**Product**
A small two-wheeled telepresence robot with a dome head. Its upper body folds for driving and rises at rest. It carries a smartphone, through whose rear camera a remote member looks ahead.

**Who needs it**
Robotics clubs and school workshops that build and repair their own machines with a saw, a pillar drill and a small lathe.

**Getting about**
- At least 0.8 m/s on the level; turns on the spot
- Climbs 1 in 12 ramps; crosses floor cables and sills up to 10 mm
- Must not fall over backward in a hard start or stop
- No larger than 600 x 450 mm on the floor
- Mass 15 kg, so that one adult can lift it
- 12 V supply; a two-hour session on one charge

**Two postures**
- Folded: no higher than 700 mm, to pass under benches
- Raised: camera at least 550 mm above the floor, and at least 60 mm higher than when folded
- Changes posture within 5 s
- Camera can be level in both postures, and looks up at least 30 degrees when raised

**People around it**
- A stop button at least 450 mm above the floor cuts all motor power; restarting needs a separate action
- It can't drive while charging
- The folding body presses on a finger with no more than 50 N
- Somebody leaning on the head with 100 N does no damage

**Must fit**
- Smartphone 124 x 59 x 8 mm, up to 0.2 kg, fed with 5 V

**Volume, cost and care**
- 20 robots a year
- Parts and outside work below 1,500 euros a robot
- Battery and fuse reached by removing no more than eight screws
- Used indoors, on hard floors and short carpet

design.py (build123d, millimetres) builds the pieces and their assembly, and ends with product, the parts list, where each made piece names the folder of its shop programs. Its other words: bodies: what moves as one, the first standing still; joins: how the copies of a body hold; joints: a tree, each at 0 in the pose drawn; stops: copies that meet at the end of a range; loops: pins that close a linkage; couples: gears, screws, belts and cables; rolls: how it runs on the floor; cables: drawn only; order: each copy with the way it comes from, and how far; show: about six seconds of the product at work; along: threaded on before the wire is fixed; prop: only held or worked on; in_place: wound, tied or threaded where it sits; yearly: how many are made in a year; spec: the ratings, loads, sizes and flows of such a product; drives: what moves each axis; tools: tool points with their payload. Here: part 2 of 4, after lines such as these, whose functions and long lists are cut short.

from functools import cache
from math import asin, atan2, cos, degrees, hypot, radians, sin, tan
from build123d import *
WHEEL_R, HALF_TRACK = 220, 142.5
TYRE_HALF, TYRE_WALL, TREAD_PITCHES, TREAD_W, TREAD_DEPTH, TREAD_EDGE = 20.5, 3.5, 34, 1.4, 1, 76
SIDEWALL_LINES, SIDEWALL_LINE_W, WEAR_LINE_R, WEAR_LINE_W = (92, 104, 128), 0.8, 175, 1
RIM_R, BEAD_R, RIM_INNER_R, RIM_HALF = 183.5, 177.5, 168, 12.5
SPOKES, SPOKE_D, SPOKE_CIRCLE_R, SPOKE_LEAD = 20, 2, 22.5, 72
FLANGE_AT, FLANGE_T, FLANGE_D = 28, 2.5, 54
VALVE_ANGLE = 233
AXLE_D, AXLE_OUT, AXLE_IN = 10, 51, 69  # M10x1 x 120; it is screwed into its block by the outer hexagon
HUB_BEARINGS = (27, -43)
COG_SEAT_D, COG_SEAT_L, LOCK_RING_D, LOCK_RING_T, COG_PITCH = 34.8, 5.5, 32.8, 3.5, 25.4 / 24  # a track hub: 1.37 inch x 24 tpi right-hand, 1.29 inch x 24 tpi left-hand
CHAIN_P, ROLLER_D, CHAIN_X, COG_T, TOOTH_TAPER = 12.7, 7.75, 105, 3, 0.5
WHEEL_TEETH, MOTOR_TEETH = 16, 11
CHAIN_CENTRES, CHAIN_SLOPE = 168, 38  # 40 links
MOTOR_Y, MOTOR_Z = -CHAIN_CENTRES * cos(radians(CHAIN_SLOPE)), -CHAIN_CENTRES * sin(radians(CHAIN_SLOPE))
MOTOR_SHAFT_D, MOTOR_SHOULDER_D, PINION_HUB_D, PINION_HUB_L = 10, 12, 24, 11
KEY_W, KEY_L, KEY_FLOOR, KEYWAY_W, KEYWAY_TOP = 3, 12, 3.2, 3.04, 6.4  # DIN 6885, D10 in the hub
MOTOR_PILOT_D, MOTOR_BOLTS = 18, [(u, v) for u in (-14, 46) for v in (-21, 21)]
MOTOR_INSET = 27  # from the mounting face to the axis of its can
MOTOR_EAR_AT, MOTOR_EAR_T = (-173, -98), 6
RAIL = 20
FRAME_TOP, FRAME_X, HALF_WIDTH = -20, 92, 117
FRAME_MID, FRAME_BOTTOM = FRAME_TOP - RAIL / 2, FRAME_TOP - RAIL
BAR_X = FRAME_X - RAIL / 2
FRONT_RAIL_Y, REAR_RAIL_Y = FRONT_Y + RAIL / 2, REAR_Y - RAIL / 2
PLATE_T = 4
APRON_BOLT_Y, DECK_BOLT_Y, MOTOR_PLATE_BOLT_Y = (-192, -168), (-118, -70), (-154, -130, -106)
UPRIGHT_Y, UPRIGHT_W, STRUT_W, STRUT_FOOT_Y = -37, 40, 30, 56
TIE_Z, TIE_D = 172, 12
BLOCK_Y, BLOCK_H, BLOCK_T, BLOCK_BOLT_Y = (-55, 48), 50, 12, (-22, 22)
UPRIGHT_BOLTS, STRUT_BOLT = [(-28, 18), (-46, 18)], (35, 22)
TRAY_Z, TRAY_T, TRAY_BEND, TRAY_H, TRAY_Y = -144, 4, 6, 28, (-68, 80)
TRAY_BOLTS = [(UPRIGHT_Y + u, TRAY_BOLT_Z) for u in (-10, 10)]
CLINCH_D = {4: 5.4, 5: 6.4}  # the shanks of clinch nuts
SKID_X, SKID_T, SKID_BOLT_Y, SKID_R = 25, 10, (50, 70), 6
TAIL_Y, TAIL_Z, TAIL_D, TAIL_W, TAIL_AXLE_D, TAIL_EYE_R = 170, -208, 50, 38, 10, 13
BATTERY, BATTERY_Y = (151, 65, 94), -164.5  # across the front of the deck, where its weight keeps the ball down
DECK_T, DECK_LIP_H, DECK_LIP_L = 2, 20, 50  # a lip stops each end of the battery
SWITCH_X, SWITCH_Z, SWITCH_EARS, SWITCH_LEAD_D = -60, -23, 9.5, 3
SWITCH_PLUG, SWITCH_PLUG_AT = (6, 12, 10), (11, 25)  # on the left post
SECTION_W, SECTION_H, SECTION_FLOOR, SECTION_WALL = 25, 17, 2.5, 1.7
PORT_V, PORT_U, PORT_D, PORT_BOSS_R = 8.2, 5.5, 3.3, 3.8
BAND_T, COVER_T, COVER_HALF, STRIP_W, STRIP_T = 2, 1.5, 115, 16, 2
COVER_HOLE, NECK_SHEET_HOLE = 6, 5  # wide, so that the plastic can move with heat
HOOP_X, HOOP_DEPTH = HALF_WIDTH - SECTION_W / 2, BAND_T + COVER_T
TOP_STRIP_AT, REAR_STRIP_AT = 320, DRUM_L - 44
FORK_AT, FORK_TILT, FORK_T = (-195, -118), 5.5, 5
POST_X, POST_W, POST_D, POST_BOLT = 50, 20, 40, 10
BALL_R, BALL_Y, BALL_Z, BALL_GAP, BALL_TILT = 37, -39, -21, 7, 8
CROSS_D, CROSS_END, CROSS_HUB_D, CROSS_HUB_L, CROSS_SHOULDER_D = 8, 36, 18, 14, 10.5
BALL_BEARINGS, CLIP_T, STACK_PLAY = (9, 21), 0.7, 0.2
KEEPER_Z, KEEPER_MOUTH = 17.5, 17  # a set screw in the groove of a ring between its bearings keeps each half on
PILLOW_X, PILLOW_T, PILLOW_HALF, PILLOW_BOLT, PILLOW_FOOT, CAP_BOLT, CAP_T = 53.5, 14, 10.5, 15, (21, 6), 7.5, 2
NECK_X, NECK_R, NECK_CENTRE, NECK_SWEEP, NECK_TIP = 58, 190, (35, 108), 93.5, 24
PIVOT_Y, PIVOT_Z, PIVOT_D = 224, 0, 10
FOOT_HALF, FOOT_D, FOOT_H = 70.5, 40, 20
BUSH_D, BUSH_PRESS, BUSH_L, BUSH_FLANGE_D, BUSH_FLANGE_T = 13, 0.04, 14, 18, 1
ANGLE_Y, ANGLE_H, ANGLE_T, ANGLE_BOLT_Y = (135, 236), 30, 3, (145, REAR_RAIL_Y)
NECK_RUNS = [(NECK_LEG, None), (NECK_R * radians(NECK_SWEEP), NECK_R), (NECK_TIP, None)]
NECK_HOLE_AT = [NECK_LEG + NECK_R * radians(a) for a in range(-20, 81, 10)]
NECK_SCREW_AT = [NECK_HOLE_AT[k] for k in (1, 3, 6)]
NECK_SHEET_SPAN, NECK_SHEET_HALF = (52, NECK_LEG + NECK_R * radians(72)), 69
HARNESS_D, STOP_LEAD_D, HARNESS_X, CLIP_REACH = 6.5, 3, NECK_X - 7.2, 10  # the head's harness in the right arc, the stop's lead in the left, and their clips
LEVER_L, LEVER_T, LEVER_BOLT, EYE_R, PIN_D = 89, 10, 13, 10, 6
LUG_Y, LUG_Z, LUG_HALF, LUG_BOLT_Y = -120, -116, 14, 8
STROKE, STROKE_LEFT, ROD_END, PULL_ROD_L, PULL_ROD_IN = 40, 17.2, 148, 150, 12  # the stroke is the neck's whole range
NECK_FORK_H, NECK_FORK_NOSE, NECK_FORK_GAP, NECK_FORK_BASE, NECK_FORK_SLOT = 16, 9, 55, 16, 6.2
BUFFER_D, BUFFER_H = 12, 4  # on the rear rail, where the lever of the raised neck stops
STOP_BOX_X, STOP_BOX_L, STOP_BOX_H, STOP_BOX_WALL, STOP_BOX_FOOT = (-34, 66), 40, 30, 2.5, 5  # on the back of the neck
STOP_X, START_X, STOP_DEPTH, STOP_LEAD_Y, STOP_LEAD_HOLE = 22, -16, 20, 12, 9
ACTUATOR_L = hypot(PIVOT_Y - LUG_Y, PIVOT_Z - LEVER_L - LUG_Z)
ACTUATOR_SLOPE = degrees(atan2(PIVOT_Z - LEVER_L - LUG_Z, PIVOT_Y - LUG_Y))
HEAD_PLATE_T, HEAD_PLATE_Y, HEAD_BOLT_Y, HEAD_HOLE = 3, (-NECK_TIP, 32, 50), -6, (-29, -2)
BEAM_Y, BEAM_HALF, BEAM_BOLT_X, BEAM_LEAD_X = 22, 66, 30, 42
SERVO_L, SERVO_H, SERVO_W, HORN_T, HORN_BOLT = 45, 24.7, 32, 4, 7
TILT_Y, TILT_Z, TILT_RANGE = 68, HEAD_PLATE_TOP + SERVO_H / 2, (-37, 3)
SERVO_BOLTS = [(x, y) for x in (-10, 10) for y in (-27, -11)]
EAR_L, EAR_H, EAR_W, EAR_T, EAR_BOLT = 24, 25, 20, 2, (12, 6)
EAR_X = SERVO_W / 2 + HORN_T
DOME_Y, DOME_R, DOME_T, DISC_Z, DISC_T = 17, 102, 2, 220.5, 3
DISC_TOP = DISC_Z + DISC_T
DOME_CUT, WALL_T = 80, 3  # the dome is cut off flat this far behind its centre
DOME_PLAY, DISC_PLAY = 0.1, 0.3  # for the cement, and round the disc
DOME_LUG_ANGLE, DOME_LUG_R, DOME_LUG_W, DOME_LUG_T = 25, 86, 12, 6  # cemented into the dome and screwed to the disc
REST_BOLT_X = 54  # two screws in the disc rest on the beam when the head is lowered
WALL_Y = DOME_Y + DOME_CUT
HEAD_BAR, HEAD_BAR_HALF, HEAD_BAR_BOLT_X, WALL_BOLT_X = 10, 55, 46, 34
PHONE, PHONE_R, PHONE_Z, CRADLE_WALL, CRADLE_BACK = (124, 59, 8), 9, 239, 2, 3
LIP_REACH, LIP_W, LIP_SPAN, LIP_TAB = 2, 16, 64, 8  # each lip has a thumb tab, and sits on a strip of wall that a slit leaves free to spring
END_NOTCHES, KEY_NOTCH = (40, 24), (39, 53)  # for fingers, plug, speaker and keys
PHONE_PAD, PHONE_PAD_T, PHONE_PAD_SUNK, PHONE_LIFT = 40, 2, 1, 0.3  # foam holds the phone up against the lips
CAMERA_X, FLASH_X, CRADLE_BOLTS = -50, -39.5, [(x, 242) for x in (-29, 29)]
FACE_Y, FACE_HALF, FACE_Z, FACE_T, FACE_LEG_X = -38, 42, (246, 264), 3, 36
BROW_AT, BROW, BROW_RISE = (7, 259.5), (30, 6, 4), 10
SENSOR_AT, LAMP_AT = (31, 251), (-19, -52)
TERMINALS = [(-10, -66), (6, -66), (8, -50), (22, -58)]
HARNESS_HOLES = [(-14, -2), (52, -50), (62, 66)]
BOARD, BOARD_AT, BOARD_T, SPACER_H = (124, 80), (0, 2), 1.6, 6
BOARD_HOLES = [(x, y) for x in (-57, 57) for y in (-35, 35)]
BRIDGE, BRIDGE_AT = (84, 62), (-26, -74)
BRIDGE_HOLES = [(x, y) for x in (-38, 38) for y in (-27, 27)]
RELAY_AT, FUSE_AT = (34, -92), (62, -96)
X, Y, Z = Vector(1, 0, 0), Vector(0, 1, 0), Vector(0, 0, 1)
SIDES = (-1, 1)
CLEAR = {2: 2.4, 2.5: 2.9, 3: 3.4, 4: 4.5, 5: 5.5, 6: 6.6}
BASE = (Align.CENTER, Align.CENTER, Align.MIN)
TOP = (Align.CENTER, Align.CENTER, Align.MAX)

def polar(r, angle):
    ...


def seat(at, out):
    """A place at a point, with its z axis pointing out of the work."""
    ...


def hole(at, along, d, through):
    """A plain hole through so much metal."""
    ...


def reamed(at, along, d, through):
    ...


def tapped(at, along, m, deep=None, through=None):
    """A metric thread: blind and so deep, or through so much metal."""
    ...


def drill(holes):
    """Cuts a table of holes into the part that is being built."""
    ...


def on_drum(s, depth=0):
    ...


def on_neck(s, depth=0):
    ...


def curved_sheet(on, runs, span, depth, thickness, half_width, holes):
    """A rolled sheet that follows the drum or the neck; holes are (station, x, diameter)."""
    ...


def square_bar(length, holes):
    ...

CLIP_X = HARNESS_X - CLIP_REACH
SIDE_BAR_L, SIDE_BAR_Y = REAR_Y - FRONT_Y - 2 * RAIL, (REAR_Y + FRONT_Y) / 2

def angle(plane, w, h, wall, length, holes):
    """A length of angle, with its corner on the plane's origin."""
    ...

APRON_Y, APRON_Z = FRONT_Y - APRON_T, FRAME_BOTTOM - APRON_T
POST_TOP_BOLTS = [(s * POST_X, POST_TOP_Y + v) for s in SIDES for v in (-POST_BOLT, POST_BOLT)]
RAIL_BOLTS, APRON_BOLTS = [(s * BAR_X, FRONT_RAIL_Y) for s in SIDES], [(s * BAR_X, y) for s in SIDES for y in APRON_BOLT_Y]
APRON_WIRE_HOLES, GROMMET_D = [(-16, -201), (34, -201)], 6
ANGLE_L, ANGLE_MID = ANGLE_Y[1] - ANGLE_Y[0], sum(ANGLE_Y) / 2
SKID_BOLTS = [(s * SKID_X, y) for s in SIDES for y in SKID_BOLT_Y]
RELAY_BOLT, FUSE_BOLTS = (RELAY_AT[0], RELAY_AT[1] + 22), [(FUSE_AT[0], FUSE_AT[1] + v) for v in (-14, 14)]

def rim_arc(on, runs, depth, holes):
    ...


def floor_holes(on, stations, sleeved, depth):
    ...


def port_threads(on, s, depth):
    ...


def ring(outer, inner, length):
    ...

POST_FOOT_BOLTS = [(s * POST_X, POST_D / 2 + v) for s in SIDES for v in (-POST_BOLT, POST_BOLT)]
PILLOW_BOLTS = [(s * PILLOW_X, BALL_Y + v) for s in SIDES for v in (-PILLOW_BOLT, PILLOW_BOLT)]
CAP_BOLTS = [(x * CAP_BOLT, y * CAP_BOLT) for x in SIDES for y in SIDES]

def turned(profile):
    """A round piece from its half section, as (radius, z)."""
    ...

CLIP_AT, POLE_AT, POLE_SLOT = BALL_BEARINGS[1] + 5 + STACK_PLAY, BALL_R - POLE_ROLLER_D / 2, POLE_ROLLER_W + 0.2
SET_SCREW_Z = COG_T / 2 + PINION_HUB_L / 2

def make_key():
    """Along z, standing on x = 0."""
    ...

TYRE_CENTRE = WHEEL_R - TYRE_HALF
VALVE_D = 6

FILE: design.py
def make_tyre():
    shoulder, inner = (TYRE_HALF ** 2 - (TYRE_CENTRE - RIM_R) ** 2) ** 0.5, TYRE_HALF - TYRE_WALL
    bead, bead_top = RIM_HALF - 2, TYRE_CENTRE - (inner ** 2 - 7.5 ** 2) ** 0.5
    # One pitch of the arrowhead tread: each groove from (share of the pitch, degrees round the section) to the same
    grooves = [((0.03, -3), (0.9, 3))] + [((a + k, s * u), (b + k, s * v)) for s in SIDES for k, start in ((0, 4), (0.5, 11))
                                          for (a, u), (b, v) in (((0.97, start), (0.76, 22)), ((0.79, 20), (0.14, 38)), ((0.61, 39), (0.47, 55)), ((0.48, 54), (0.33, 70)))]
    cutters = []
    for ends in grooves:
        points = [Vector(*polar(TYRE_CENTRE + TYRE_HALF * cos(radians(u)), a * 360 / TREAD_PITCHES), TYRE_HALF * sin(radians(u))) for a, u in ends]
        middle = (points[0] + points[1]) / 2
        out = (middle - Vector(middle.X, middle.Y).normalized() * TYRE_CENTRE).normalized()
        along = (points[1] - points[0]).normalized()
        length = (points[1] - points[0]).length
        place = Plane(origin=middle, x_dir=along, z_dir=out - along * out.dot(along))
        cutters.append(place * Pos(-length / 2, -TREAD_W / 2, -TREAD_DEPTH) * Solid.make_box(length, TREAD_W, 4))
    with BuildPart() as part:
        with BuildSketch(Plane.XZ):
            with BuildLine():
                ThreePointArc((RIM_R, shoulder), (WHEEL_R, 0), (RIM_R, -shoulder))
                ThreePointArc((bead_top, 7.5), (WHEEL_R - TYRE_WALL, 0), (bead_top, -7.5))
                for s in SIDES:
                    Polyline((RIM_R, s * shoulder), (RIM_R, s * bead), (BEAD_R, s * bead), (BEAD_R, s * 7.5), (bead_top, s * 7.5))
            make_face()
            with Locations((TYRE_CENTRE, 0)):
                with Locations(*[Rot(0, 0, s * TREAD_EDGE) * Pos(TYRE_HALF, 0) for s in SIDES]):
                    Rectangle(TREAD_DEPTH * 1.6, TREAD_W, mode=Mode.SUBTRACT)
                with Locations(*[Rot(0, 0, s * a) * Pos(TYRE_HALF, 0) for s in SIDES for a in SIDEWALL_LINES]):
                    Rectangle(SIDEWALL_LINE_W, SIDEWALL_LINE_W, mode=Mode.SUBTRACT)
        revolve(axis=Axis.Z, revolution_arc=360 / TREAD_PITCHES)
        add([Rot(0, 0, k * 360 / TREAD_PITCHES) * c for k in (-1, 0, 1) for c in cutters], mode=Mode.SUBTRACT)
    cuts = [Y.rotate(Axis.Z, k * 360 / TREAD_PITCHES) for k in (0, 1)]
    skin = [f for f in part.faces() if not any(all(abs(Vector(v).dot(n)) < 1e-4 for v in f.vertices()) for n in cuts)]
    return Part([Solid(Shell([Rot(0, 0, k * 360 / TREAD_PITCHES) * f for k in range(TREAD_PITCHES) for f in skin]))])


TUBE_R = TYRE_HALF - TYRE_WALL


def make_inner_tube():
    with BuildPart() as part:
        with BuildSketch(Plane.XZ):
            with Locations((TYRE_CENTRE, 0)):
                Circle(TUBE_R)
                Circle(TUBE_R - 1, mode=Mode.SUBTRACT)
        revolve(axis=Axis.Z)
    return part.part


def make_valve():
    return turned([(0, 0), (VALVE_D / 2, 0), (VALVE_D / 2, 34), (4.5, 34), (4.5, 45), (3, 48), (0, 48)])


def spoke_line(outside):
    """The elbow, the flange's edge and the rim end of a spoke on the outer flange, with the rim end on +x."""
    z = FLANGE_AT + (1 if outside else -1) * (FLANGE_T + SPOKE_D) / 2
    elbow, end = Vector(*polar(SPOKE_CIRCLE_R, SPOKE_LEAD if outside else -SPOKE_LEAD), z), Vector(RIM_INNER_R + 2, 0, 0)
    return elbow, elbow + ((end + Z * z if outside else end) - elbow).normalized() * 14, end


def spoke(outside):
    """Head, elbow, wire and nipple; an outer spoke bends again over the flange's edge."""
    elbow, knee, end = spoke_line(outside)
    inward = -Z if outside else Z
    with BuildPart() as part:
        with Locations(seat(elbow, knee - elbow)):
            Cylinder(SPOKE_D / 2 - 0.05, (knee - elbow).length, align=BASE)
        with Locations(seat(knee, end - knee)):
            Sphere(SPOKE_D / 2 + 0.05)
            Cylinder(SPOKE_D / 2 - 0.1, (end - knee).length - 1, align=BASE)
        with Locations(seat(end, knee - end)):
            Cylinder(2, 14, align=BASE)
        with Locations(seat(elbow - inward * 1.2, inward)):
            Cylinder(SPOKE_D / 2 + 0.1, FLANGE_T + 2.2, align=BASE)
            with Locations((0, 0, FLANGE_T + 2.2)):
                Cone(2, 1.2, 1.2, align=BASE)
    return part.part


def spoke_places(outside):
    """Counted from the valve; the spokes of the inner flange are those of the outer one turned over."""
    step = 360 / SPOKES
    return ([Rot(0, 0, (4 * k + (1.5 if outside else -0.5)) * step) for k in range(SPOKES // 4)]
            + [Rot(0, 0, (4 * k + (2.5 if outside else 0.5)) * step) * Rot(180, 0, 0) for k in range(SPOKES // 4)])


def make_rim():
    half = [(RIM_INNER_R, 4), (RIM_INNER_R + 1, 9), (RIM_INNER_R + 3.5, RIM_HALF), (RIM_R, RIM_HALF), (RIM_R, RIM_HALF - 2), (BEAD_R, RIM_HALF - 2), (BEAD_R, 6), (RIM_INNER_R + 3, 4)]
    with BuildPart() as part:
        with BuildSketch(Plane.XZ) as section:
            Polygon(*half, *[(r, -z) for r, z in half[::-1]], align=None)
            fillet([v for v in section.vertices() if v.X < RIM_INNER_R + 2], 6)
            with Locations(*[(WEAR_LINE_R, s * RIM_HALF) for s in SIDES]):
                Rectangle(WEAR_LINE_W, WEAR_LINE_W, mode=Mode.SUBTRACT)
        revolve(axis=Axis.Z)
        for outside in (True, False):
            _, knee, end = spoke_line(outside)
            with Locations(*[at * seat(end, knee - end) for at in spoke_places(outside)]):
                Cylinder(2.02, 14, mode=Mode.SUBTRACT)
        with Locations(seat((RIM_INNER_R, 0, 0), X)):
            Cylinder(8.5 / 2, 16, mode=Mode.SUBTRACT)
    return part.part


COG_Z = CHAIN_X - HALF_TRACK
LOCK_RING_Z = COG_Z + COG_T / 2 - COG_SEAT_L
HUB_END = LOCK_RING_Z - LOCK_RING_T
COG_PHASE = 180 + CHAIN_SLOPE + 180 / WHEEL_TEETH


def make_hub():
    a, b, cog = FLANGE_AT - FLANGE_T / 2, FLANGE_AT + FLANGE_T / 2, COG_Z + COG_T / 2
    outer, inner = HUB_BEARINGS[0], HUB_BEARINGS[1] + 8
    shell = [(12, -20), (12, 20), (16, a - 2), (16, a), (FLANGE_D / 2, a), (FLANGE_D / 2, b), (17, b), (17, 36), (16, 37), (13, 37), (13, outer), (10.5, outer), (10.5, inner), (13, inner),
             (13, HUB_END), (LOCK_RING_D / 2, HUB_END), (LOCK_RING_D / 2, LOCK_RING_Z + 0.5), (COG_SEAT_D / 2, LOCK_RING_Z + 0.5), (COG_SEAT_D / 2, cog),
             (19.5, cog), (19.5, -b), (FLANGE_D / 2, -b), (FLANGE_D / 2, -a), (16, -a), (16, 2 - a)]
    with BuildPart() as part:
        add(turned(shell))
        with Locations(*[at * Pos(spoke_line(outside)[0].X, spoke_line(outside)[0].Y, FLANGE_AT) for outside in (True, False) for at in spoke_places(outside)]):
            Cylinder(1.15, FLANGE_T, mode=Mode.SUBTRACT)
    return part.part


def make_hub_axle():
    """With its cones, the sleeve between the bearings and the outer locknut."""
    r, frame = AXLE_D / 2, FRAME_X - HALF_TRACK
    outer, inner = HUB_BEARINGS
    profile = [(0, -AXLE_IN), (r - 1, -AXLE_IN), (r, 1 - AXLE_IN), (r, frame), (9, frame), (9, inner - 2), (7, inner - 2), (7, inner), (r, inner), (r, inner + 8), (7, inner + 8), (7, outer), (r, outer),
               (r, outer + 8), (7, outer + 8), (7, 37.3), (12.5, 37.3), (12.5, 38.5), (8, 39), (8, 43), (r, 43), (r, AXLE_OUT - 1), (r - 1, AXLE_OUT), (0, AXLE_OUT)]
    with BuildPart() as part:
        add(turned(profile))
        with BuildSketch(Plane.XY.offset(43)):
            RegularPolygon(15 / 2, 6, major_radius=False)
        extrude(amount=4.5)
    return part.part


def make_lock_ring():
    with BuildPart() as part:
        add(ring(43, LOCK_RING_D, LOCK_RING_T))
        with PolarLocations(43 / 2, 4):
            Box(4, 5, 10, mode=Mode.SUBTRACT)
    return part.part


# ======== Neck ========

NECK_L = sum(length for length, _ in NECK_RUNS)
TIP_SCREW_AT, STOP_BOX_AT = NECK_L - NECK_TIP - HEAD_BOLT_Y, NECK_SCREW_AT[-1]
NECK_ARC_HOLES = floor_holes(on_neck, [*NECK_HOLE_AT, TIP_SCREW_AT], [*NECK_SCREW_AT, TIP_SCREW_AT], 0) + port_threads(on_neck, 0, 0)
NECK_SCREWS = [(s, side * NECK_X) for s in NECK_SCREW_AT for side in SIDES]
NECK_SHEET_HOLES = [(s, x, NECK_SHEET_HOLE) for s, x in NECK_SCREWS] + [(STOP_BOX_AT - STOP_LEAD_Y, HARNESS_X, STOP_LEAD_HOLE)]


def make_neck_arc():
    return rim_arc(on_neck, NECK_RUNS, 0, NECK_ARC_HOLES)


def make_neck_sheet():
    return curved_sheet(on_neck, NECK_RUNS, NECK_SHEET_SPAN, -COVER_T, COVER_T, NECK_SHEET_HALF, NECK_SHEET_HOLES)


def make_stop_box():
    """Open toward the neck's sheet, on which it lies at z = 0; one screw sits on a foot, the other in a well."""
    left, length, wall = STOP_BOX_X[1], STOP_BOX_X[1] - STOP_BOX_X[0], STOP_BOX_WALL
    with BuildPart() as part:
        with BuildSketch(Plane.XY.offset(STOP_BOX_H)):
            with Locations((sum(STOP_BOX_X) / 2, 0)):
                RectangleRounded(length, STOP_BOX_L, 6)
        extrude(amount=-STOP_BOX_H - wall)
        fillet(part.faces().sort_by(Axis.Z)[-1].edges(), 2)
        with BuildSketch(Plane.XY.offset(STOP_BOX_FOOT)):
            SlotOverall(2 * left - 2, 14)
        extrude(amount=-STOP_BOX_FOOT - wall)
        with BuildSketch(Plane.XY.offset(STOP_BOX_H - wall)):
            with Locations((sum(STOP_BOX_X) / 2, 0)):
                RectangleRounded(length - 2 * wall, STOP_BOX_L - 2 * wall, 6 - wall)
            with Locations((NECK_X + 4, 0)):
                SlotOverall(20, 12, mode=Mode.SUBTRACT)
        extrude(amount=-STOP_BOX_H, mode=Mode.SUBTRACT)
        with Locations((0, 0, -NECK_R - COVER_T)):
            Cylinder(NECK_R + COVER_T, 3 * left, rotation=(0, 90, 0), mode=Mode.SUBTRACT)
        with Locations((NECK_X, 0, STOP_BOX_FOOT)):
            Cylinder(8.5 / 2, STOP_BOX_H, align=BASE, mode=Mode.SUBTRACT)
        drill([hole((s * NECK_X, 0, STOP_BOX_FOOT), -Z, CLEAR[4], STOP_BOX_FOOT) for s in SIDES])
        drill([hole((STOP_X, 0, STOP_BOX_H), -Z, 16.3, wall), hole((START_X, 0, STOP_BOX_H), -Z, 10.3, wall)])  # the stop's is the 16 mm mounting hole of IEC 60947-5-1
    return part.part


NECK_PORTS = [(s * NECK_X + v, on_neck(0, SECTION_H - PORT_U)[0].Y - PIVOT_Y) for s in SIDES for v in (-PORT_V, PORT_V)]
FOOT_HOLES = ([reamed((FOOT_HALF, 0, 0), -X, BUSH_D, 2 * FOOT_HALF)] + [hole((x, y, FOOT_H / 2), -Z, CLEAR[4], FOOT_H) for x, y in NECK_PORTS]
              + [hole((0, s * LEVER_BOLT, FOOT_H / 2), -Z, CLEAR[5], FOOT_H) for s in SIDES] + [tapped((s * CLIP_X, FOOT_D / 2, 0), -Y, 4, 9) for s in SIDES])


def make_neck_foot():
    with BuildPart() as part:
        Box(2 * FOOT_HALF, FOOT_D, FOOT_H)
        drill(FOOT_HOLES)
    return part.part


def make_neck_bush():
    r, bore = (BUSH_D + BUSH_PRESS) / 2, PIVOT_D / 2
    return turned([(bore, -BUSH_L), (r - 0.5, -BUSH_L), (r, 0.5 - BUSH_L), (r, 0), (BUSH_FLANGE_D / 2, 0), (BUSH_FLANGE_D / 2, BUSH_FLANGE_T), (bore, BUSH_FLANGE_T)])


NECK_SHAFT_L, NECK_SHAFT_D, JOURNAL_D, JOURNAL_L = 2 * (FRAME_X - RAIL), 12, PIVOT_D - 0.08, 17
NECK_SHAFT_HOLES = [tapped((0, 0, s * NECK_SHAFT_L / 2), -s * Z, 6, 16) for s in SIDES]


def make_neck_shaft():
    r, end = JOURNAL_D / 2, NECK_SHAFT_L / 2
    half = [(NECK_SHAFT_D / 2, end - JOURNAL_L), (r, end - JOURNAL_L), (r, end - 0.5), (r - 0.5, end), (0, end)]
    with BuildPart() as part:
        add(turned([(x, -z) for x, z in half[::-1]] + half))
        drill(NECK_SHAFT_HOLES)
    return part.part


def eye_plate(reach, half, shoulder, holes):
    """A lever with its eye at the origin and its foot at y = reach."""
    slant = degrees(atan2(reach - shoulder, half)) - degrees(atan2((hypot(half, reach - shoulder) ** 2 - EYE_R ** 2) ** 0.5, EYE_R))
    touch = polar(EYE_R, slant)
    with BuildPart() as part:
        with BuildSketch():
            with BuildLine():
                Polyline(touch, (half, reach - shoulder), (half, reach), (-half, reach), (-half, reach - shoulder), (-touch[0], touch[1]))
                ThreePointArc((-touch[0], touch[1]), (0, -EYE_R), touch)
            make_face()
        extrude(amount=LEVER_T / 2, both=True)
        drill(holes)
    return part.part


EYE = [reamed((0, 0, LEVER_T / 2), -Z, PIN_D, LEVER_T)]
LEVER_REACH, LUG_REACH = LEVER_L - FOOT_H / 2, LUG_Z - TRAY_Z - TRAY_T
LEVER_THREADS = [tapped((s * LEVER_BOLT, LEVER_REACH, 0), -Y, 5, 12) for s in SIDES]
LUG_THREADS = [tapped((s * LUG_BOLT_Y, LUG_REACH, 0), -Y, 5, 11) for s in SIDES]


def make_neck_lever():
    return eye_plate(LEVER_REACH, FOOT_D / 2, 16, EYE + LEVER_THREADS)


def make_actuator_lug():
    return eye_plate(LUG_REACH, LUG_HALF, 14, EYE + LUG_THREADS)


CLEVIS_W, PIN_GROOVE = 20, 5
PIN_PROFILE = [(5, 2), (5, 0), (PIN_D / 2 - 0.02, 0), (PIN_D / 2 - 0.02, -CLEVIS_W - 0.2), (PIN_GROOVE / 2, -CLEVIS_W - 0.2), (PIN_GROOVE / 2, -CLEVIS_W - 0.95),
               (PIN_D / 2 - 0.02, -CLEVIS_W - 0.95), (PIN_D / 2 - 0.02, -CLEVIS_W - 2.5), (PIN_D / 2 - 0.5, -CLEVIS_W - 3)]


def make_clevis_pin():
    return turned([(0, 2), *PIN_PROFILE, (0, PIN_PROFILE[-1][1])])


def make_actuator():
    """From its rear pin along z, with the motor toward +y."""
    with BuildPart() as part:
        with Locations((0, 0, -8)):
            Box(CLEVIS_W, 18, 30, align=BASE)
        with BuildSketch(Plane.XY.offset(20)):
            with Locations((0, 17)):
                SlotOverall(70, 36, rotation=90)
        extrude(amount=24)
        with Locations((0, 0, 44)):
            Cylinder(14, 74, align=BASE)
            Cylinder(10.05, 74, align=BASE, mode=Mode.SUBTRACT)
            with Locations((0, 34)):
                Cylinder(16, 62, align=BASE)
        Box(LEVER_T + 0.4, 20, 30, mode=Mode.SUBTRACT)
        Cylinder(PIN_D / 2, CLEVIS_W, rotation=(0, 90, 0), mode=Mode.SUBTRACT)
    return part.part


ROD_THREAD = [tapped((0, 0, ROD_END), -Z, 6, PULL_ROD_IN + 3)]


def make_actuator_rod():
    """Measured from the actuator's rear pin."""
    with BuildPart() as part:
        with Locations((0, 0, ROD_END)):
            Cylinder(10, 78, align=TOP)
        chamfer(part.edges().sort_by(Axis.Z)[-1], 1)
        drill(ROD_THREAD)
    return part.part


def make_pull_rod():
    return turned(shank(6, PULL_ROD_L) + [(3, 0), (0, 0)])


NECK_FORK_FOOT = NECK_FORK_GAP + NECK_FORK_BASE
NECK_FORK_THREAD = [tapped((0, 0, -NECK_FORK_FOOT), Z, 6, through=NECK_FORK_BASE)]


def make_neck_fork():
    """From the lever's pin back along -z."""
    with BuildPart() as part:
        with Locations((0, 0, NECK_FORK_NOSE)):
            Box(CLEVIS_W, NECK_FORK_H, NECK_FORK_NOSE + NECK_FORK_FOOT, align=TOP)
        with BuildSketch(Plane.XZ):
            with Locations((0, -NECK_FORK_GAP)):
                RectangleRounded(LEVER_T + 0.4, 2 * NECK_FORK_GAP, 3.2, align=(Align.CENTER, Align.MIN))
        extrude(amount=NECK_FORK_H, both=True, mode=Mode.SUBTRACT)
        with BuildSketch(Plane.YZ):
            with Locations((0, -(STROKE + NECK_FORK_SLOT - PIN_D) / 2)):
                SlotCenterToCenter(STROKE, NECK_FORK_SLOT, rotation=90)
        extrude(amount=CLEVIS_W, both=True, mode=Mode.SUBTRACT)
        drill(NECK_FORK_THREAD)
    return part.part


# ======== Head ========

def make_head_plate():
    half = [(NECK_X + SECTION_W / 2, HEAD_PLATE_Y[0]), (NECK_X + SECTION_W / 2, HEAD_PLATE_Y[1]), (SERVO_W / 2, HEAD_PLATE_Y[2]), (SERVO_W / 2, TILT_Y - 4)]
    with BuildPart() as part:
        with BuildSketch() as outline:
            Polygon(*half, *[(-x, y) for x, y in half[::-1]], align=None)
            fillet(outline.vertices(), 2)
            with Locations(*[(s * NECK_X, HEAD_BOLT_Y) for s in SIDES], *[(s * BEAM_BOLT_X, BEAM_Y) for s in SIDES]):
                Circle(CLEAR[4] / 2, mode=Mode.SUBTRACT)
            with Locations(*[(x, TILT_Y + y) for x, y in SERVO_BOLTS]):
                Circle(CLEAR[3] / 2, mode=Mode.SUBTRACT)
            with Locations(HEAD_HOLE):
                Circle(3, mode=Mode.SUBTRACT)
        extrude(amount=HEAD_PLATE_T)
    return part.part


BEAM_HOLES = [tapped((s * BEAM_BOLT_X, 0, -RAIL / 2), Z, 4, 11) for s in SIDES] + [hole((BEAM_LEAD_X, RAIL / 2, 0), -Y, GROMMET_D, RAIL)]


def make_head_beam():
    return square_bar(2 * BEAM_HALF, BEAM_HOLES)


EAR_HOLES = ([hole((0, s * HORN_BOLT, DISC_Z - TILT_Z), X, CLEAR[3], EAR_T) for s in SIDES] + [hole((EAR_BOLT[0], s * EAR_BOLT[1], 0), Z, CLEAR[3], EAR_T) for s in SIDES])


def make_head_ear():
    return angle(Plane.ZX, EAR_H, EAR_W, EAR_T, EAR_L, EAR_HOLES)


HEAD_BAR_HOLES = ([tapped((s * HEAD_BAR_BOLT_X, 0, HEAD_BAR / 2), -Z, 3, through=HEAD_BAR) for s in SIDES]
                  + [tapped((s * WALL_BOLT_X, HEAD_BAR / 2, 0), -Y, 3, through=HEAD_BAR) for s in SIDES])


def make_head_bar():
    with BuildPart() as part:
        Box(2 * HEAD_BAR_HALF, HEAD_BAR, HEAD_BAR)
        drill(HEAD_BAR_HOLES)
    return part.part


EAR_BOLTS = [(s * (EAR_X + EAR_BOLT[0]), TILT_Y + v * EAR_BOLT[1]) for s in SIDES for v in SIDES]
HEAD_BAR_BOLTS = [(s * HEAD_BAR_BOLT_X, WALL_Y - HEAD_BAR / 2) for s in SIDES]
FACE_BOLTS = [(s * FACE_LEG_X, FACE_Y + 9) for s in SIDES]
REST_BOLTS = [(s * REST_BOLT_X, BEAM_Y) for s in SIDES]
DOME_LUG_TURNS = (180 + DOME_LUG_ANGLE, -DOME_LUG_ANGLE)
DOME_BOLTS = [(polar(DOME_LUG_R, a)[0], DOME_Y + polar(DOME_LUG_R, a)[1]) for a in DOME_LUG_TURNS]


def make_head_disc():
    with BuildPart() as part:
        with BuildSketch():
            with Locations((0, DOME_Y)):
                Circle(DOME_R - DOME_T - DISC_PLAY)
            with Locations((0, WALL_Y)):
                Rectangle(2 * DOME_R, DOME_R, align=(Align.CENTER, Align.MIN), mode=Mode.SUBTRACT)
            with Locations(*EAR_BOLTS, *HEAD_BAR_BOLTS, *FACE_BOLTS, *REST_BOLTS, *DOME_BOLTS, *TERMINALS):
                Circle(CLEAR[3] / 2, mode=Mode.SUBTRACT)
            with Locations(*HARNESS_HOLES):
                Circle(4, mode=Mode.SUBTRACT)
            with Locations(LAMP_AT):
                Circle(10.2 / 2, mode=Mode.SUBTRACT)
        extrude(amount=DISC_T)
    return part.part


def make_dome():
    with BuildPart() as part:
        Sphere(DOME_R, rotation=(0, 0, 90))
        Sphere(DOME_R - DOME_T, rotation=(0, 0, 90), mode=Mode.SUBTRACT)
        split(bisect_by=Plane.XY)
        split(bisect_by=Plane.XZ.offset(DOME_PLAY - DOME_CUT))
    return part.part


DOME_LUG_THREAD = [tapped((DOME_LUG_R, 0, 0), Z, 3, through=DOME_LUG_T)]


def make_dome_lug():
    """On the disc, measured from the dome's centre; its end follows the dome."""
    reach = ((DOME_R - DOME_T) ** 2 - (DISC_T + DOME_LUG_T) ** 2) ** 0.5
    with BuildPart() as part:
        with BuildSketch():
            with Locations((DOME_R, 0)):
                SlotCenterToCenter(2 * (DOME_R - DOME_LUG_R), DOME_LUG_W)
            Circle(reach, mode=Mode.INTERSECT)
        extrude(amount=DOME_LUG_T)
        drill(DOME_LUG_THREAD)
    return part.part


WALL_R, WALL_BOLT_Z = (DOME_R ** 2 - DOME_CUT ** 2) ** 0.5, DISC_Z - HEAD_BAR / 2
WALL_BOLTS = [(s * WALL_BOLT_X, WALL_BOLT_Z) for s in SIDES]


def make_back_wall():
    """Drawn flat: x across the head, y up."""
    with BuildPart() as part:
        with BuildSketch():
            with BuildLine():
                ThreePointArc((WALL_R, DISC_Z), (0, DISC_Z + WALL_R), (-WALL_R, DISC_Z))
                Polyline((-WALL_R, DISC_Z), (-WALL_R, DISC_Z - HEAD_BAR - 2), (WALL_R, DISC_Z - HEAD_BAR - 2), (WALL_R, DISC_Z))
            make_face()
            with Locations(*CRADLE_BOLTS, *WALL_BOLTS):
                Circle(CLEAR[3] / 2, mode=Mode.SUBTRACT)
        extrude(amount=WALL_T)
    return part.part


def make_phone_cradle():
    """Open toward +z; two lips snap over the phone's long edges, and a thumb on either tab lets it go."""
    w, h, top = PHONE[0] + 0.6, PHONE[1] + 0.6, CRADLE_BACK + PHONE_LIFT + PHONE[2]
    lip = [(-CRADLE_WALL, top), (LIP_REACH, top), (LIP_REACH, top + 0.8), (-CRADLE_WALL, top + LIP_TAB), (-2 * CRADLE_WALL, top + LIP_TAB), (-CRADLE_WALL, top + 2)]
    with BuildPart() as part:
        with BuildSketch():
            RectangleRounded(w + 2 * CRADLE_WALL, h + 2 * CRADLE_WALL, PHONE_R + CRADLE_WALL)
        extrude(amount=top + 2)
        chamfer(part.faces().sort_by(Axis.Z)[0].edges(), 1.5)
        with BuildSketch(Plane.XY.offset(CRADLE_BACK)):
            RectangleRounded(w, h, PHONE_R)
        extrude(amount=top, mode=Mode.SUBTRACT)
        with BuildSketch(Plane.XY.offset(CRADLE_BACK - PHONE_PAD_SUNK)):
            RectangleRounded(PHONE_PAD + 1, PHONE_PAD + 1, 3)
        extrude(amount=PHONE_PAD_SUNK, mode=Mode.SUBTRACT)
        with BuildSketch(Plane.YZ):
            for s in SIDES:
                Polygon(*[(s * (h / 2 - u), z) for u, z in lip][::-s], align=None)
        extrude(amount=LIP_W / 2, both=True)
        with Locations(*[(0, s * h / 2, CRADLE_BACK) for s in SIDES]):
            Box(LIP_SPAN, 3 * CRADLE_WALL, 0.8, align=BASE, mode=Mode.SUBTRACT)
        with BuildSketch():
            with Locations((-CAMERA_X, 0)):
                Circle(9)
            with Locations((-FLASH_X, 0)):
                Circle(5)
        extrude(amount=CRADLE_BACK, mode=Mode.SUBTRACT)
        for s, width in zip(SIDES, END_NOTCHES):
            with Locations((s * w / 2, 0, CRADLE_BACK)):
                Box(3 * CRADLE_WALL, width, top, align=BASE, mode=Mode.SUBTRACT)
            with Locations((sum(KEY_NOTCH) / 2, s * h / 2, CRADLE_BACK + 2)):
                Box(KEY_NOTCH[1] - KEY_NOTCH[0], 3 * CRADLE_WALL, top, align=BASE, mode=Mode.SUBTRACT)
        with Locations(*[(x, z - PHONE_Z, CRADLE_BACK) for x, z in CRADLE_BOLTS + WALL_BOLTS]):
            CounterSinkHole(CLEAR[3] / 2, 6.72 / 2, counter_sink_angle=90)
    return part.part


def make_phone_pad():
    with BuildPart() as part:
        with BuildSketch():
            RectangleRounded(PHONE_PAD, PHONE_PAD, 3)
        extrude(amount=PHONE_PAD_T)
    return part.part


def make_phone():
    with BuildPart() as part:
        with BuildSketch():
            RectangleRounded(*PHONE[:2], PHONE_R)
        extrude(amount=PHONE[2])
        fillet(part.faces().sort_by(Axis.Z)[0].edges(), 2)
        with Locations((-CAMERA_X, 0)):
            Cylinder(6.5, 1.5, align=TOP)
    return part.part


def make_face_panel():
    """On the disc, with its face at y = 0."""
    low, high = (z - DISC_TOP for z in FACE_Z)
    with BuildPart() as part:
        with Locations((0, 0, low)):
            Box(2 * FACE_HALF, FACE_T, high - low, align=(Align.CENTER, Align.MIN, Align.MIN))
        with Locations(*[(s * FACE_LEG_X, 0, 0) for s in SIDES]):
            Box(7, FACE_T, low, align=(Align.CENTER, Align.MIN, Align.MIN))
            Box(9, 14, 3, align=(Align.CENTER, Align.MIN, Align.MIN))
        drill([hole((x, y - FACE_Y, 3), -Z, CLEAR[3], 3) for x, y in FACE_BOLTS])
        drill([hole((x, 0, z - DISC_TOP), Y, CLEAR[3], FACE_T) for x, z in (*[(s * BROW_AT[0], BROW_AT[1]) for s in SIDES], SENSOR_AT)])
    return part.part


def make_brow():
    with BuildPart() as part:
        with BuildSketch():
            Circle(5)
            Rectangle(*BROW[:2], align=(Align.MIN, Align.CENTER))
            Circle(CLEAR[3] / 2, mode=Mode.SUBTRACT)
        extrude(amount=BROW[2] / 2, both=True)
    return part.part


def make_controller():
    with BuildPart() as part:
        with BuildSketch():
            Rectangle(*BOARD)
            with Locations(*BOARD_HOLES):
                Circle(3.2 / 2, mode=Mode.SUBTRACT)
        extrude(amount=BOARD_T)
    return part.part


# ======== Bought units ========

MOTOR_THREADS = [tapped((u, v, 0), -Z, 5, 9) for u, v in MOTOR_BOLTS]


def make_gearmotor():
    """Its shaft along z from the mounting face, its motor toward +x."""
    with BuildPart() as part:
        with BuildSketch():
            with Locations((17, 0)):
                RectangleRounded(82, 58, 5)
        extrude(amount=-31)
        with BuildSketch():
            with Locations((MOTOR_EAR_AT[0] - MOTOR_Y + 10, 0)):
                RectangleRounded(36, 26, 7)
            with Locations((MOTOR_EAR_AT[0] - MOTOR_Y, 0)):
                SlotCenterToCenter(2 * (MOTOR_EAR_AT[1] - MOTOR_Z), CLEAR[5], rotation=90, mode=Mode.SUBTRACT)
        extrude(amount=-MOTOR_EAR_T)
        Cylinder(MOTOR_PILOT_D / 2, 3, align=BASE)
        with Locations(seat((58, 0, -MOTOR_INSET), X)):
            Cylinder(25, 85, align=BASE)
            Cylinder(18, 100, align=BASE)
        Cylinder(MOTOR_SHOULDER_D / 2 + 0.03, 50, mode=Mode.SUBTRACT)
        drill(MOTOR_THREADS)
    return part.part


def make_gearmotor_shaft():
    shoulder, r, key = CHAIN_X - COG_T / 2 - FRAME_X, MOTOR_SHAFT_D / 2 - 0.01, make_key()
    end = shoulder + COG_T + PINION_HUB_L
    with BuildPart() as part:
        add(turned([(0, -25), (MOTOR_SHOULDER_D / 2, -25), (MOTOR_SHOULDER_D / 2, shoulder), (r, shoulder), (r, end - 0.5), (r - 0.5, end), (0, end)]))
        with Locations((KEY_FLOOR, 0, (shoulder + end) / 2)):
            add(key, mode=Mode.SUBTRACT)
    return part.part


SERVO_THREADS = [tapped((x, y, -SERVO_H / 2), Z, 3, 6) for x, y in SERVO_BOLTS]
HORN_THREADS = [tapped((s * EAR_X, v * HORN_BOLT, 0), -s * X, 3, through=HORN_T - 1) for s in SIDES for v in SIDES]


def make_servo():
    with BuildPart() as part:
        Cylinder(SERVO_H / 2, SERVO_W, rotation=(0, 90, 0))
        Box(SERVO_W, SERVO_L - SERVO_H / 2, SERVO_H, align=(Align.CENTER, Align.MAX, Align.CENTER))
        Cylinder(3.03, SERVO_W, rotation=(0, 90, 0), mode=Mode.SUBTRACT)
        drill(SERVO_THREADS)
    return part.part


def make_servo_horn():
    with BuildPart() as part:
        Cylinder(3, 2 * EAR_X, rotation=(0, 90, 0))
        with Locations(*[seat((s * EAR_X, 0, 0), s * X) for s in SIDES]):
            Cylinder(10, HORN_T - 0.1, align=TOP)
        drill(HORN_THREADS)
    return part.part


BATTERY_TABS, TAB, BOOT_H = [(BATTERY[0] / 2 - 14, s * 23) for s in SIDES], (0.8, 4.8, 6), 18


def make_battery():
    with BuildPart() as part:
        Box(*BATTERY, align=BASE)
        fillet(part.edges().filter_by(Axis.Z), 3)
        with Locations(*[(x, y, BATTERY[2]) for x, y in BATTERY_TABS]):
            Box(*TAB, align=BASE)
    return part.part


def make_terminal_boot():
    with BuildPart() as part:
        Box(5, 8, BOOT_H, align=BASE)
        fillet(part.edges().filter_by(Axis.Z), 1.5)
        Box(TAB[0] - 0.04, *TAB[1:], align=BASE, mode=Mode.SUBTRACT)
        with Locations((0, 0, TAB[2])):
            Cylinder(1.6, BOOT_H, align=BASE, mode=Mode.SUBTRACT)
    return part.part


def make_bridge():
    with BuildPart() as part:
        Box(*BRIDGE, BOARD_T, align=BASE)
        with Locations(*BRIDGE_HOLES):
            Hole(3.2 / 2)
        with Locations((0, 24, BOARD_T)):
            Box(56, 10, 13, align=BASE)
        with Locations((0, -26, BOARD_T)):
            Box(15, 6, 8, align=BASE)
        with Locations((-20, 6, BOARD_T), (20, 6, BOARD_T)):
            Cylinder(5, 13, align=BASE)
        with Locations((0, -10, BOARD_T)):
            with GridLocations(9, 9, 4, 2):
                Box(6, 6, 2.3, align=BASE)
    return part.part

def make_relay():
    with BuildPart() as part:
        Box(28, 28, 25, align=BASE)
        with Locations((0, 14, 0)):
            Box(14, 14, 2, align=(Align.CENTER, Align.MIN, Align.MIN))
        with Locations((0, RELAY_BOLT[1] - RELAY_AT[1])):
            Hole(CLEAR[3] / 2)
        with Locations((0, 0, 25)):
            with PolarLocations(8.5, 4):
                Box(0.8, 6.3, 10, align=BASE)
    return part.part


def make_fuse_holder():
    with BuildPart() as part:
        Box(20, 36, 3, align=BASE)
        Box(20, 20, 16, align=BASE)
        Box(5, 19, 24, align=BASE)
        with Locations(*[(0, y - FUSE_AT[1]) for _, y in FUSE_BOLTS]):
            Hole(CLEAR[3] / 2)
    return part.part


def make_stop_button():
    return turned([(0, -STOP_DEPTH), (7.5, -STOP_DEPTH), (7.5, -10), (8, -10), (8, 0), (11, 0), (11, 5), (6, 5), (6, 12), (15, 12), (15, 17), (12, 20), (0, 21)])


def make_start_button():
    return turned([(0, -STOP_DEPTH), (4, -STOP_DEPTH), (4, -10), (5, -10), (5, 0), (7, 0), (7, 3), (6, 4), (4, 4), (4, 3.5), (0, 3.5)])


def make_charge_socket():
    with BuildPart() as part:
        add(turned([(0, -16), (6, -16), (6, -10), (8, -10), (8, 0), (9.5, 0), (9.5, 1.5), (8, 1.5), (8, 6), (6.3, 6), (6.3, -3), (0, -3)]))
        with Locations((0, 0, -3)):
            with PolarLocations(3.5, 3):
                Cylinder(0.8, 7, align=BASE)
            with Locations((-6.3, 0)):
                Cylinder(1, 9, align=BASE)
    return part.part


def make_switch_plug():
    with BuildPart() as part:
        Box(*SWITCH_PLUG)
        fillet(part.edges().filter_by(Axis.X), 1.5)
    return part.part


def make_main_switch():
    with BuildPart() as part:
        Box(2 * SWITCH_EARS + 5, 6, 1, align=BASE)
        Box(13, 9, 5, align=BASE)
        with Locations((-1.5, 0, 5)):
            Box(4, 4, 4, align=BASE)
        with Locations((-SWITCH_EARS, 0), (SWITCH_EARS, 0)):
            Hole(CLEAR[2] / 2)
    return part.part


def cable_clip(d):
    r = d / 2 + 1.25
    with BuildPart() as part:
        with BuildSketch(Plane.XZ):
            with Locations((-CLIP_REACH - 1, 0)):
                Rectangle(CLIP_REACH + 6, 2.5, align=(Align.MIN, Align.MIN))
            with Locations((-CLIP_REACH, r + 0.05)):
                Circle(r)
                Circle(d / 2, mode=Mode.SUBTRACT)
        extrude(amount=5, both=True)
        Hole(4.3 / 2)
    return part.part


def make_buffer():
    return turned([(0, -BUFFER_H), (0.42 * BUFFER_D, -BUFFER_H), (BUFFER_D / 2, 0), (0, 0)])


def grommet(d, wall):
    r, bore = d / 2, 1.6
    return turned([(bore, -1.2), (r + 1.2, -1.2), (r + 1.2, 0), (r, 0), (r, wall), (r + 1.2, wall), (r + 1.2, wall + 1.2), (bore, wall + 1.2)])


def make_lamp_holder():
    return turned([(0, -12), (5, -12), (5, 0), (8, 0), (8, 9), (4.5, 9), (4.5, 2), (0, 2)])


def make_bulb():
    with BuildPart() as part:
        Cylinder(4.5, 7, align=BASE)
        with Locations((0, 0, 7)):
            Cylinder(8, 24, align=BASE)
        fillet(part.edges().sort_by(Axis.Z)[-1], 7)
    return part.part


def make_sensor():
    with BuildPart() as part:
        Box(10, 12, 8, align=BASE)
        with Locations((5, 0, 0)):
            Box(20, 10, 1.5, align=BASE)
        drill([tapped((0, 0, 0), Z, 3, 4.5)])
    return part.part


# ======== Standard parts ========

def shank(d, length):
    return [(0, -length), (0.38 * d, -length), (d / 2, 0.12 * d - length)]


def socket_screw(d, profile, key, depth):
    top = profile[-1][1]
    with BuildPart() as part:
        add(turned(profile + [(0, top)]))
        with BuildSketch(Plane.XY.offset(top)):
            RegularPolygon(key / 2, 6, major_radius=False)
        extrude(amount=-depth, mode=Mode.SUBTRACT)
    return part.part


@cache
def cap_screw(d, length):
    head, key = {2: (3.8, 1.5), 2.5: (4.5, 2), 3: (5.5, 2.5), 4: (7, 3), 5: (8.5, 4), 6: (10, 5)}[d]
    return socket_screw(d, shank(d, length) + [(d / 2, 0), (head / 2, 0), (head / 2, 0.9 * d), (0.45 * head, d)], key, 0.55 * d)


@cache
def button_screw(d, length):
    r, k = 0.95 * d, 0.55 * d
    return socket_screw(d, shank(d, length) + [(d / 2, 0), (r, 0), (r, 0.15 * k), (0.9 * r, 0.4 * k), (0.68 * r, 0.76 * k), (0.42 * r, k)], {3: 2, 4: 2.5, 5: 3}[d], 0.7 * k)


@cache
def flat_screw(d, length):
    return socket_screw(d, shank(d, length) + [(d / 2, -0.62 * d), (1.12 * d, 0)], 2, 1.3)


@cache
def set_screw(d, length):
    return socket_screw(d, shank(d, length) + [(d / 2, 0)], d / 2, 2)


@cache
def nut(d, thin=False):
    flats, height = {3: (5.5, 2.4), 4: (7, 3.2), 5: (8, 4.7), 6: (10, 5.2), 10: (16, 8.4), 16: (19, 6)}[d]
    with BuildPart() as part:
        with BuildSketch():
            RegularPolygon(flats / 2, 6, major_radius=False)
            Circle(d / 2, mode=Mode.SUBTRACT)
        extrude(amount=min(d / 2, 5) if thin else height)
    return part.part


@cache
def locknut(d):
    collar, height = {3: (5.2, 4), 4: (6.6, 5), 5: (7.5, 6.2)}[d]
    with BuildPart() as part:
        add(nut(d))
        add(ring(collar, d, height))
    return part.part


def clinch_nut(d):
    body = {4: 7.9, 5: 8.7}[d]
    return turned([(d / 2, -0.9), (CLINCH_D[d] / 2, -0.9), (CLINCH_D[d] / 2, 0), (body / 2, 0), (body / 2, 2), (d / 2, 2)])


@cache
def washer(d):
    return ring(*{3: (7, 3.2, 0.5), 4: (9, 4.3, 0.8), 5: (10, 5.3, 1)}[d])


@cache
def e_clip(groove):
    with BuildPart() as part:
        add(ring(groove + 6, groove, CLIP_T))
        Box(groove + 6, 0.82 * groove, 2, align=(Align.MIN, Align.CENTER, Align.CENTER), mode=Mode.SUBTRACT)
    return part.part


def rod(d, length):
    return turned([(0, 0), (0.4 * d, 0), (d / 2, 0.1 * d), (d / 2, length - 0.1 * d), (0.4 * d, length), (0, length)])


BEARINGS = {"625": (5, 8.5, 16, 5), "688": (8, 10.6, 16, 5), "6000": (10, 15.1, 26, 8)}


def inner_ring(name):
    bore, race, _, width = BEARINGS[name]
    return ring(race, bore, width)


def outer_ring(name):
    _, race, outside, width = BEARINGS[name]
    lip = (race + outside) / 4 - 0.2
    return turned([(race / 2 + 0.2, 0.3), (lip, 0.3), (lip, 0), (outside / 2, 0), (outside / 2, width), (lip, width), (lip, width - 0.3), (race / 2 + 0.2, width - 0.3)])


# ======== Where everything stands ========

# The chassis leans forward until the ball meets the floor.
BALL_IN_CHASSIS = (Pos(0, *FORK_AT) * Rot(FORK_TILT, 0, 0) * Pos(0, BALL_Y, BALL_Z)).position
PITCH = degrees(asin((WHEEL_R - BALL_R) / BALL_IN_CHASSIS.length) - atan2(-BALL_IN_CHASSIS.Z, -BALL_IN_CHASSIS.Y))
CHASSIS = Pos(0, 0, WHEEL_R) * Rot(PITCH, 0, 0)
FORK = CHASSIS * Pos(0, *FORK_AT) * Rot(FORK_TILT, 0, 0)
BALL = FORK * Pos(0, BALL_Y, BALL_Z) * Rot(BALL_TILT - FORK_TILT - PITCH, 0, 0)
HEAD = CHASSIS * Pos(0, *NECK_CENTRE) * Rot(NECK_SWEEP - 90, 0, 0)
ACTUATOR = CHASSIS * Pos(0, LUG_Y, LUG_Z) * Rot(ACTUATOR_SLOPE - 90, 0, 0) * Rot(0, 0, 180)
DECK_TOP = FRAME_TOP + DECK_T
BOARD_Z = DECK_TOP + SPACER_H
TRAY_TOP = TRAY_Z + TRAY_T
OUTSIDE = FRAME_X + PLATE_T
COG_ANGLE = VALVE_ANGLE - PITCH - COG_PHASE
STOP_BOX = CHASSIS * Location(Plane(origin=on_neck(STOP_BOX_AT, -COVER_T)[0], x_dir=X, z_dir=on_neck(STOP_BOX_AT)[1]))


def facing(side, x, y=0, z=0, turn=0):
    """A place on one side of the chassis: z points outward, x is turned up from the rear by so many degrees."""
    return CHASSIS * Location(Plane(origin=(side * x, y, z), x_dir=(0, *polar(1, turn)), z_dir=side * X))


def side_plate(side, x, y=0):
    """A flat piece with its inner face at x."""
    return CHASSIS * Pos(x if side > 0 else -x - PLATE_T, y, 0) * Location(Plane.YZ)


def seats(frame, points, out):
    return [frame * seat(p, out) for p in points]


def both_sides(x, points, way=1):
    """Screws or nuts on both sides of the chassis, pointing outward or inward."""
    return [CHASSIS * seat((s * x, y, z), s * way * X) for s in SIDES for y, z in points]


def level(frame, points, z, out):
    return seats(frame, [(x, y, z) for x, y in points], out)


def round_drum(stations, depth, way=1):
    return [CHASSIS * seat(on_drum(s, depth)[0] + X * side * HOOP_X, on_drum(s)[1] * way) for s in stations for side in SIDES]


def round_neck(depth, way=1):
    return [CHASSIS * seat(on_neck(s, depth)[0] + X * x, on_neck(s)[1] * way) for s, x in NECK_SCREWS]


WHEELS = [facing(-1, HALF_TRACK, turn=VALVE_ANGLE - PITCH), facing(1, HALF_TRACK, turn=COG_PHASE - COG_ANGLE)]
PINIONS = [facing(s, CHAIN_X, MOTOR_Y, MOTOR_Z, 180 + CHAIN_SLOPE + 180 / MOTOR_TEETH + 3 * 360 / MOTOR_TEETH) for s in SIDES]
HALVES = [BALL * Rot(0, 0, 20), BALL * Rot(180, 0, 0)]
POLES = [BALL, BALL * Rot(180, 0, 0)]
PILLOWS = [FORK * Location(Plane(origin=(s * (PILLOW_X + PILLOW_T / 2), BALL_Y, BALL_Z), x_dir=s * Y, z_dir=s * X)) for s in SIDES]
EARS = [HEAD * Pos(s * EAR_X, TILT_Y, DISC_Z) * (Rot(180, 0, 0) if s > 0 else Rot(0, 180, 0)) for s in SIDES]
CRADLE = HEAD * Location(Plane(origin=(0, WALL_Y + WALL_T, PHONE_Z), x_dir=-X, z_dir=Y))
CLEVISES = [ACTUATOR, ACTUATOR * Pos(0, 0, ACTUATOR_L)]
HARNESS_CLIPS, LEAD_CLIPS = [[CHASSIS * Location(Plane(origin=(s * CLIP_X, y, z), x_dir=-s * X, z_dir=out))
                              for y, z, out in ((REAR_RAIL_Y, FRAME_BOTTOM, -Z), (PIVOT_Y + FOOT_D / 2, PIVOT_Z, Y))] for s in SIDES]
STRIP_AT = (TOP_STRIP_AT, REAR_STRIP_AT)
NUT_SINK = 0.05  # a nut's corners bear in the hollow of an arc
ANGLE_BOLTS = [(s * BAR_X, y) for s in SIDES for y in ANGLE_BOLT_Y]
SIDE_BOLTS, PLATE_BOLTS = [(UPRIGHT_Y, FRAME_MID)], [(y, FRAME_MID) for y in MOTOR_PLATE_BOLT_Y]
MOTOR_SEATS = [(MOTOR_Y + u, MOTOR_Z + v) for u, v in MOTOR_BOLTS]
TIP_BOLTS = [(s * NECK_X, HEAD_BOLT_Y) for s in SIDES]
BEAM_BOLTS = [(s * BEAM_BOLT_X, BEAM_Y) for s in SIDES]
BROW_BOLTS = [(s * BROW_AT[0], BROW_AT[1]) for s in SIDES]

AT = {
    # frame
    "Front rail": [CHASSIS * Pos(0, FRONT_RAIL_Y, FRAME_MID)],
    "Rear rail": [CHASSIS * Pos(0, REAR_RAIL_Y, FRAME_MID)],
    "Side bar": [CHASSIS * Pos(s * BAR_X, SIDE_BAR_Y, FRAME_MID) for s in SIDES],
    "Apron": [CHASSIS * Pos(0, APRON_Y, APRON_Z)],
    "Rail bolt": level(CHASSIS, RAIL_BOLTS, FRAME_TOP, Z),
    "Apron nut": level(CHASSIS, RAIL_BOLTS, APRON_Z, -Z),
    "Apron screw": level(CHASSIS, APRON_BOLTS, APRON_Z, -Z),
    "Right pivot angle": [CHASSIS * Pos(RAIL - FRAME_X, ANGLE_MID, FRAME_TOP) * Rot(0, 0, 180)],
    "Left pivot angle": [CHASSIS * Pos(FRAME_X - RAIL, ANGLE_MID, FRAME_TOP)],
    "Angle bolt": level(CHASSIS, ANGLE_BOLTS, FRAME_TOP + ANGLE_T, Z),
    "Angle nut": level(CHASSIS, ANGLE_BOLTS, FRAME_BOTTOM, -Z),
    "Axle block": [CHASSIS * Pos(s * BAR_X, 0, 0) for s in SIDES],
    "Block screw": level(CHASSIS, [(s * BAR_X, y) for s in SIDES for y in BLOCK_BOLT_Y], FRAME_BOTTOM, -Z),
    "Strut": [side_plate(s, FRAME_X - PLATE_T) for s in SIDES],
    "Strut screw": both_sides(FRAME_X, [STRUT_BOLT]),
    "Upright": [side_plate(s, FRAME_X, UPRIGHT_Y) for s in SIDES],
    "Upright screw": both_sides(OUTSIDE, UPRIGHT_BOLTS),
    "Tie rod": [CHASSIS * seat((0, UPRIGHT_Y, TIE_Z), X)],
    "Tie screw": both_sides(OUTSIDE, [(UPRIGHT_Y, TIE_Z)]),
    "Motor plate": [side_plate(s, FRAME_X) for s in SIDES],
    "Plate washer": both_sides(OUTSIDE, PLATE_BOLTS),
    "Plate screw": both_sides(OUTSIDE + 1, PLATE_BOLTS),
    "Side bolt": both_sides(OUTSIDE, SIDE_BOLTS),
    "Side nut": both_sides(FRAME_X - RAIL, SIDE_BOLTS, -1),
    "Tray": [CHASSIS * Pos(0, 0, TRAY_Z)],
    "Tray bolt": both_sides(OUTSIDE, TRAY_BOLTS),
    "Tray nut": both_sides(FRAME_X - TRAY_T, TRAY_BOLTS, -1),
    "Skid": [CHASSIS * Pos(s * SKID_X, 0, 0) * Location(Plane.YZ) for s in SIDES],
    "Skid screw": level(CHASSIS, SKID_BOLTS, TRAY_TOP, Z),
    "Skid rail screw": level(CHASSIS, [(s * SKID_X, REAR_RAIL_Y) for s in SIDES], FRAME_TOP, Z),
    "Tail axle": [CHASSIS * seat((0, TAIL_Y, TAIL_Z), X)],
    "Tail roller": [CHASSIS * seat((0, TAIL_Y, TAIL_Z), X)],
    "Tail washer": both_sides(SKID_X + SKID_T / 2, [(TAIL_Y, TAIL_Z)]),
    "Tail screw": both_sides(SKID_X + SKID_T / 2 + 1, [(TAIL_Y, TAIL_Z)]),
    # drives and wheels
    "Gearmotor": [facing(s, FRAME_X, MOTOR_Y, MOTOR_Z) for s in SIDES],
    "Gearmotor shaft": [at * Pos(0, 0, FRAME_X - CHAIN_X) for at in PINIONS],
    "Motor screw": both_sides(OUTSIDE, MOTOR_SEATS),
    "Motor bolt": both_sides(FRAME_X - MOTOR_EAR_T, [MOTOR_EAR_AT], -1),
    "Motor nut": both_sides(OUTSIDE, [MOTOR_EAR_AT]),
    "Key": [at * Pos(KEY_FLOOR, 0, PINION_HUB_L / 2) for at in PINIONS],
    "Motor sprocket": PINIONS,
    "Set screw": [at * seat((KEY_FLOOR + KEY_W + 6, 0, SET_SCREW_Z), X) for at in PINIONS],
    "Chain": [facing(s, CHAIN_X, turn=180 + CHAIN_SLOPE) for s in SIDES],
    "Tyre": [WHEELS[0], WHEELS[1] * Rot(180, 0, 0)],
    "Inner tube": WHEELS, "Rim": WHEELS, "Hub": WHEELS,
    "Valve": [wheel * seat((TYRE_CENTRE - TUBE_R - 0.02, 0, 0), -X) for wheel in WHEELS],
    "Outer spoke": [wheel * at for wheel in WHEELS for at in spoke_places(True)],
    "Inner spoke": [wheel * at for wheel in WHEELS for at in spoke_places(False)],
    "Hub axle": [facing(s, HALF_TRACK) for s in SIDES],
    "Hub bearing inner": [wheel * Pos(0, 0, z) for wheel in WHEELS for z in HUB_BEARINGS],
    "Hub bearing outer": [wheel * Pos(0, 0, z) for wheel in WHEELS for z in HUB_BEARINGS],
    "Wheel sprocket": [wheel * Pos(0, 0, COG_Z) * Rot(0, 0, COG_ANGLE) for wheel in WHEELS],
    "Lock ring": [wheel * Pos(0, 0, LOCK_RING_Z) * Rot(180, 0, 0) for wheel in WHEELS],
    # fork and ball
    "Fork post": [FORK * Pos(s * POST_X, POST_D / 2, 0) for s in SIDES],
    "Post screw": level(CHASSIS, POST_TOP_BOLTS, FRAME_BOTTOM, Z),
    "Fork plate": [FORK],
    "Fork washer": level(FORK, POST_FOOT_BOLTS, -FORK_T, -Z),
    "Fork screw": level(FORK, POST_FOOT_BOLTS, -FORK_T - 1, -Z),
    "Ball block": PILLOWS,
    "Block washer": level(FORK, PILLOW_BOLTS, 0, Z),
    "Ball block screw": level(FORK, PILLOW_BOLTS, 0.8, Z),
    "Bearing cap": PILLOWS,
    "Cap screw": [at * Pos(x, y, CAP_T) for at in PILLOWS for x, y in CAP_BOLTS],
    "Shaft bearing inner": [at * Pos(0, 0, -5) for at in PILLOWS],
    "Shaft bearing outer": [at * Pos(0, 0, -5) for at in PILLOWS],
    "Ball shaft": [BALL * seat((0, 0, 0), X)],
    "Ball carrier": [BALL], "Cross axle": [BALL],
    "Half bearing inner": [at * Pos(0, 0, z) for at in POLES for z in BALL_BEARINGS],
    "Half bearing outer": [at * Pos(0, 0, z) for at in POLES for z in BALL_BEARINGS],
    "Bearing spacer": [at * Pos(0, 0, BALL_BEARINGS[0] + 5) for at in POLES],
    "Axle clip": [at * Pos(0, 0, CLIP_AT) for at in POLES],
    "Pole roller": [at * seat((0, 0, POLE_AT), Y) for at in POLES],
    "Pole pin": [at * seat((0, -CROSS_D / 2, POLE_AT), Y) for at in POLES],
    "Ball half": HALVES,
    "Keeper ring": [at * Pos(0, 0, KEEPER_Z) for at in HALVES],
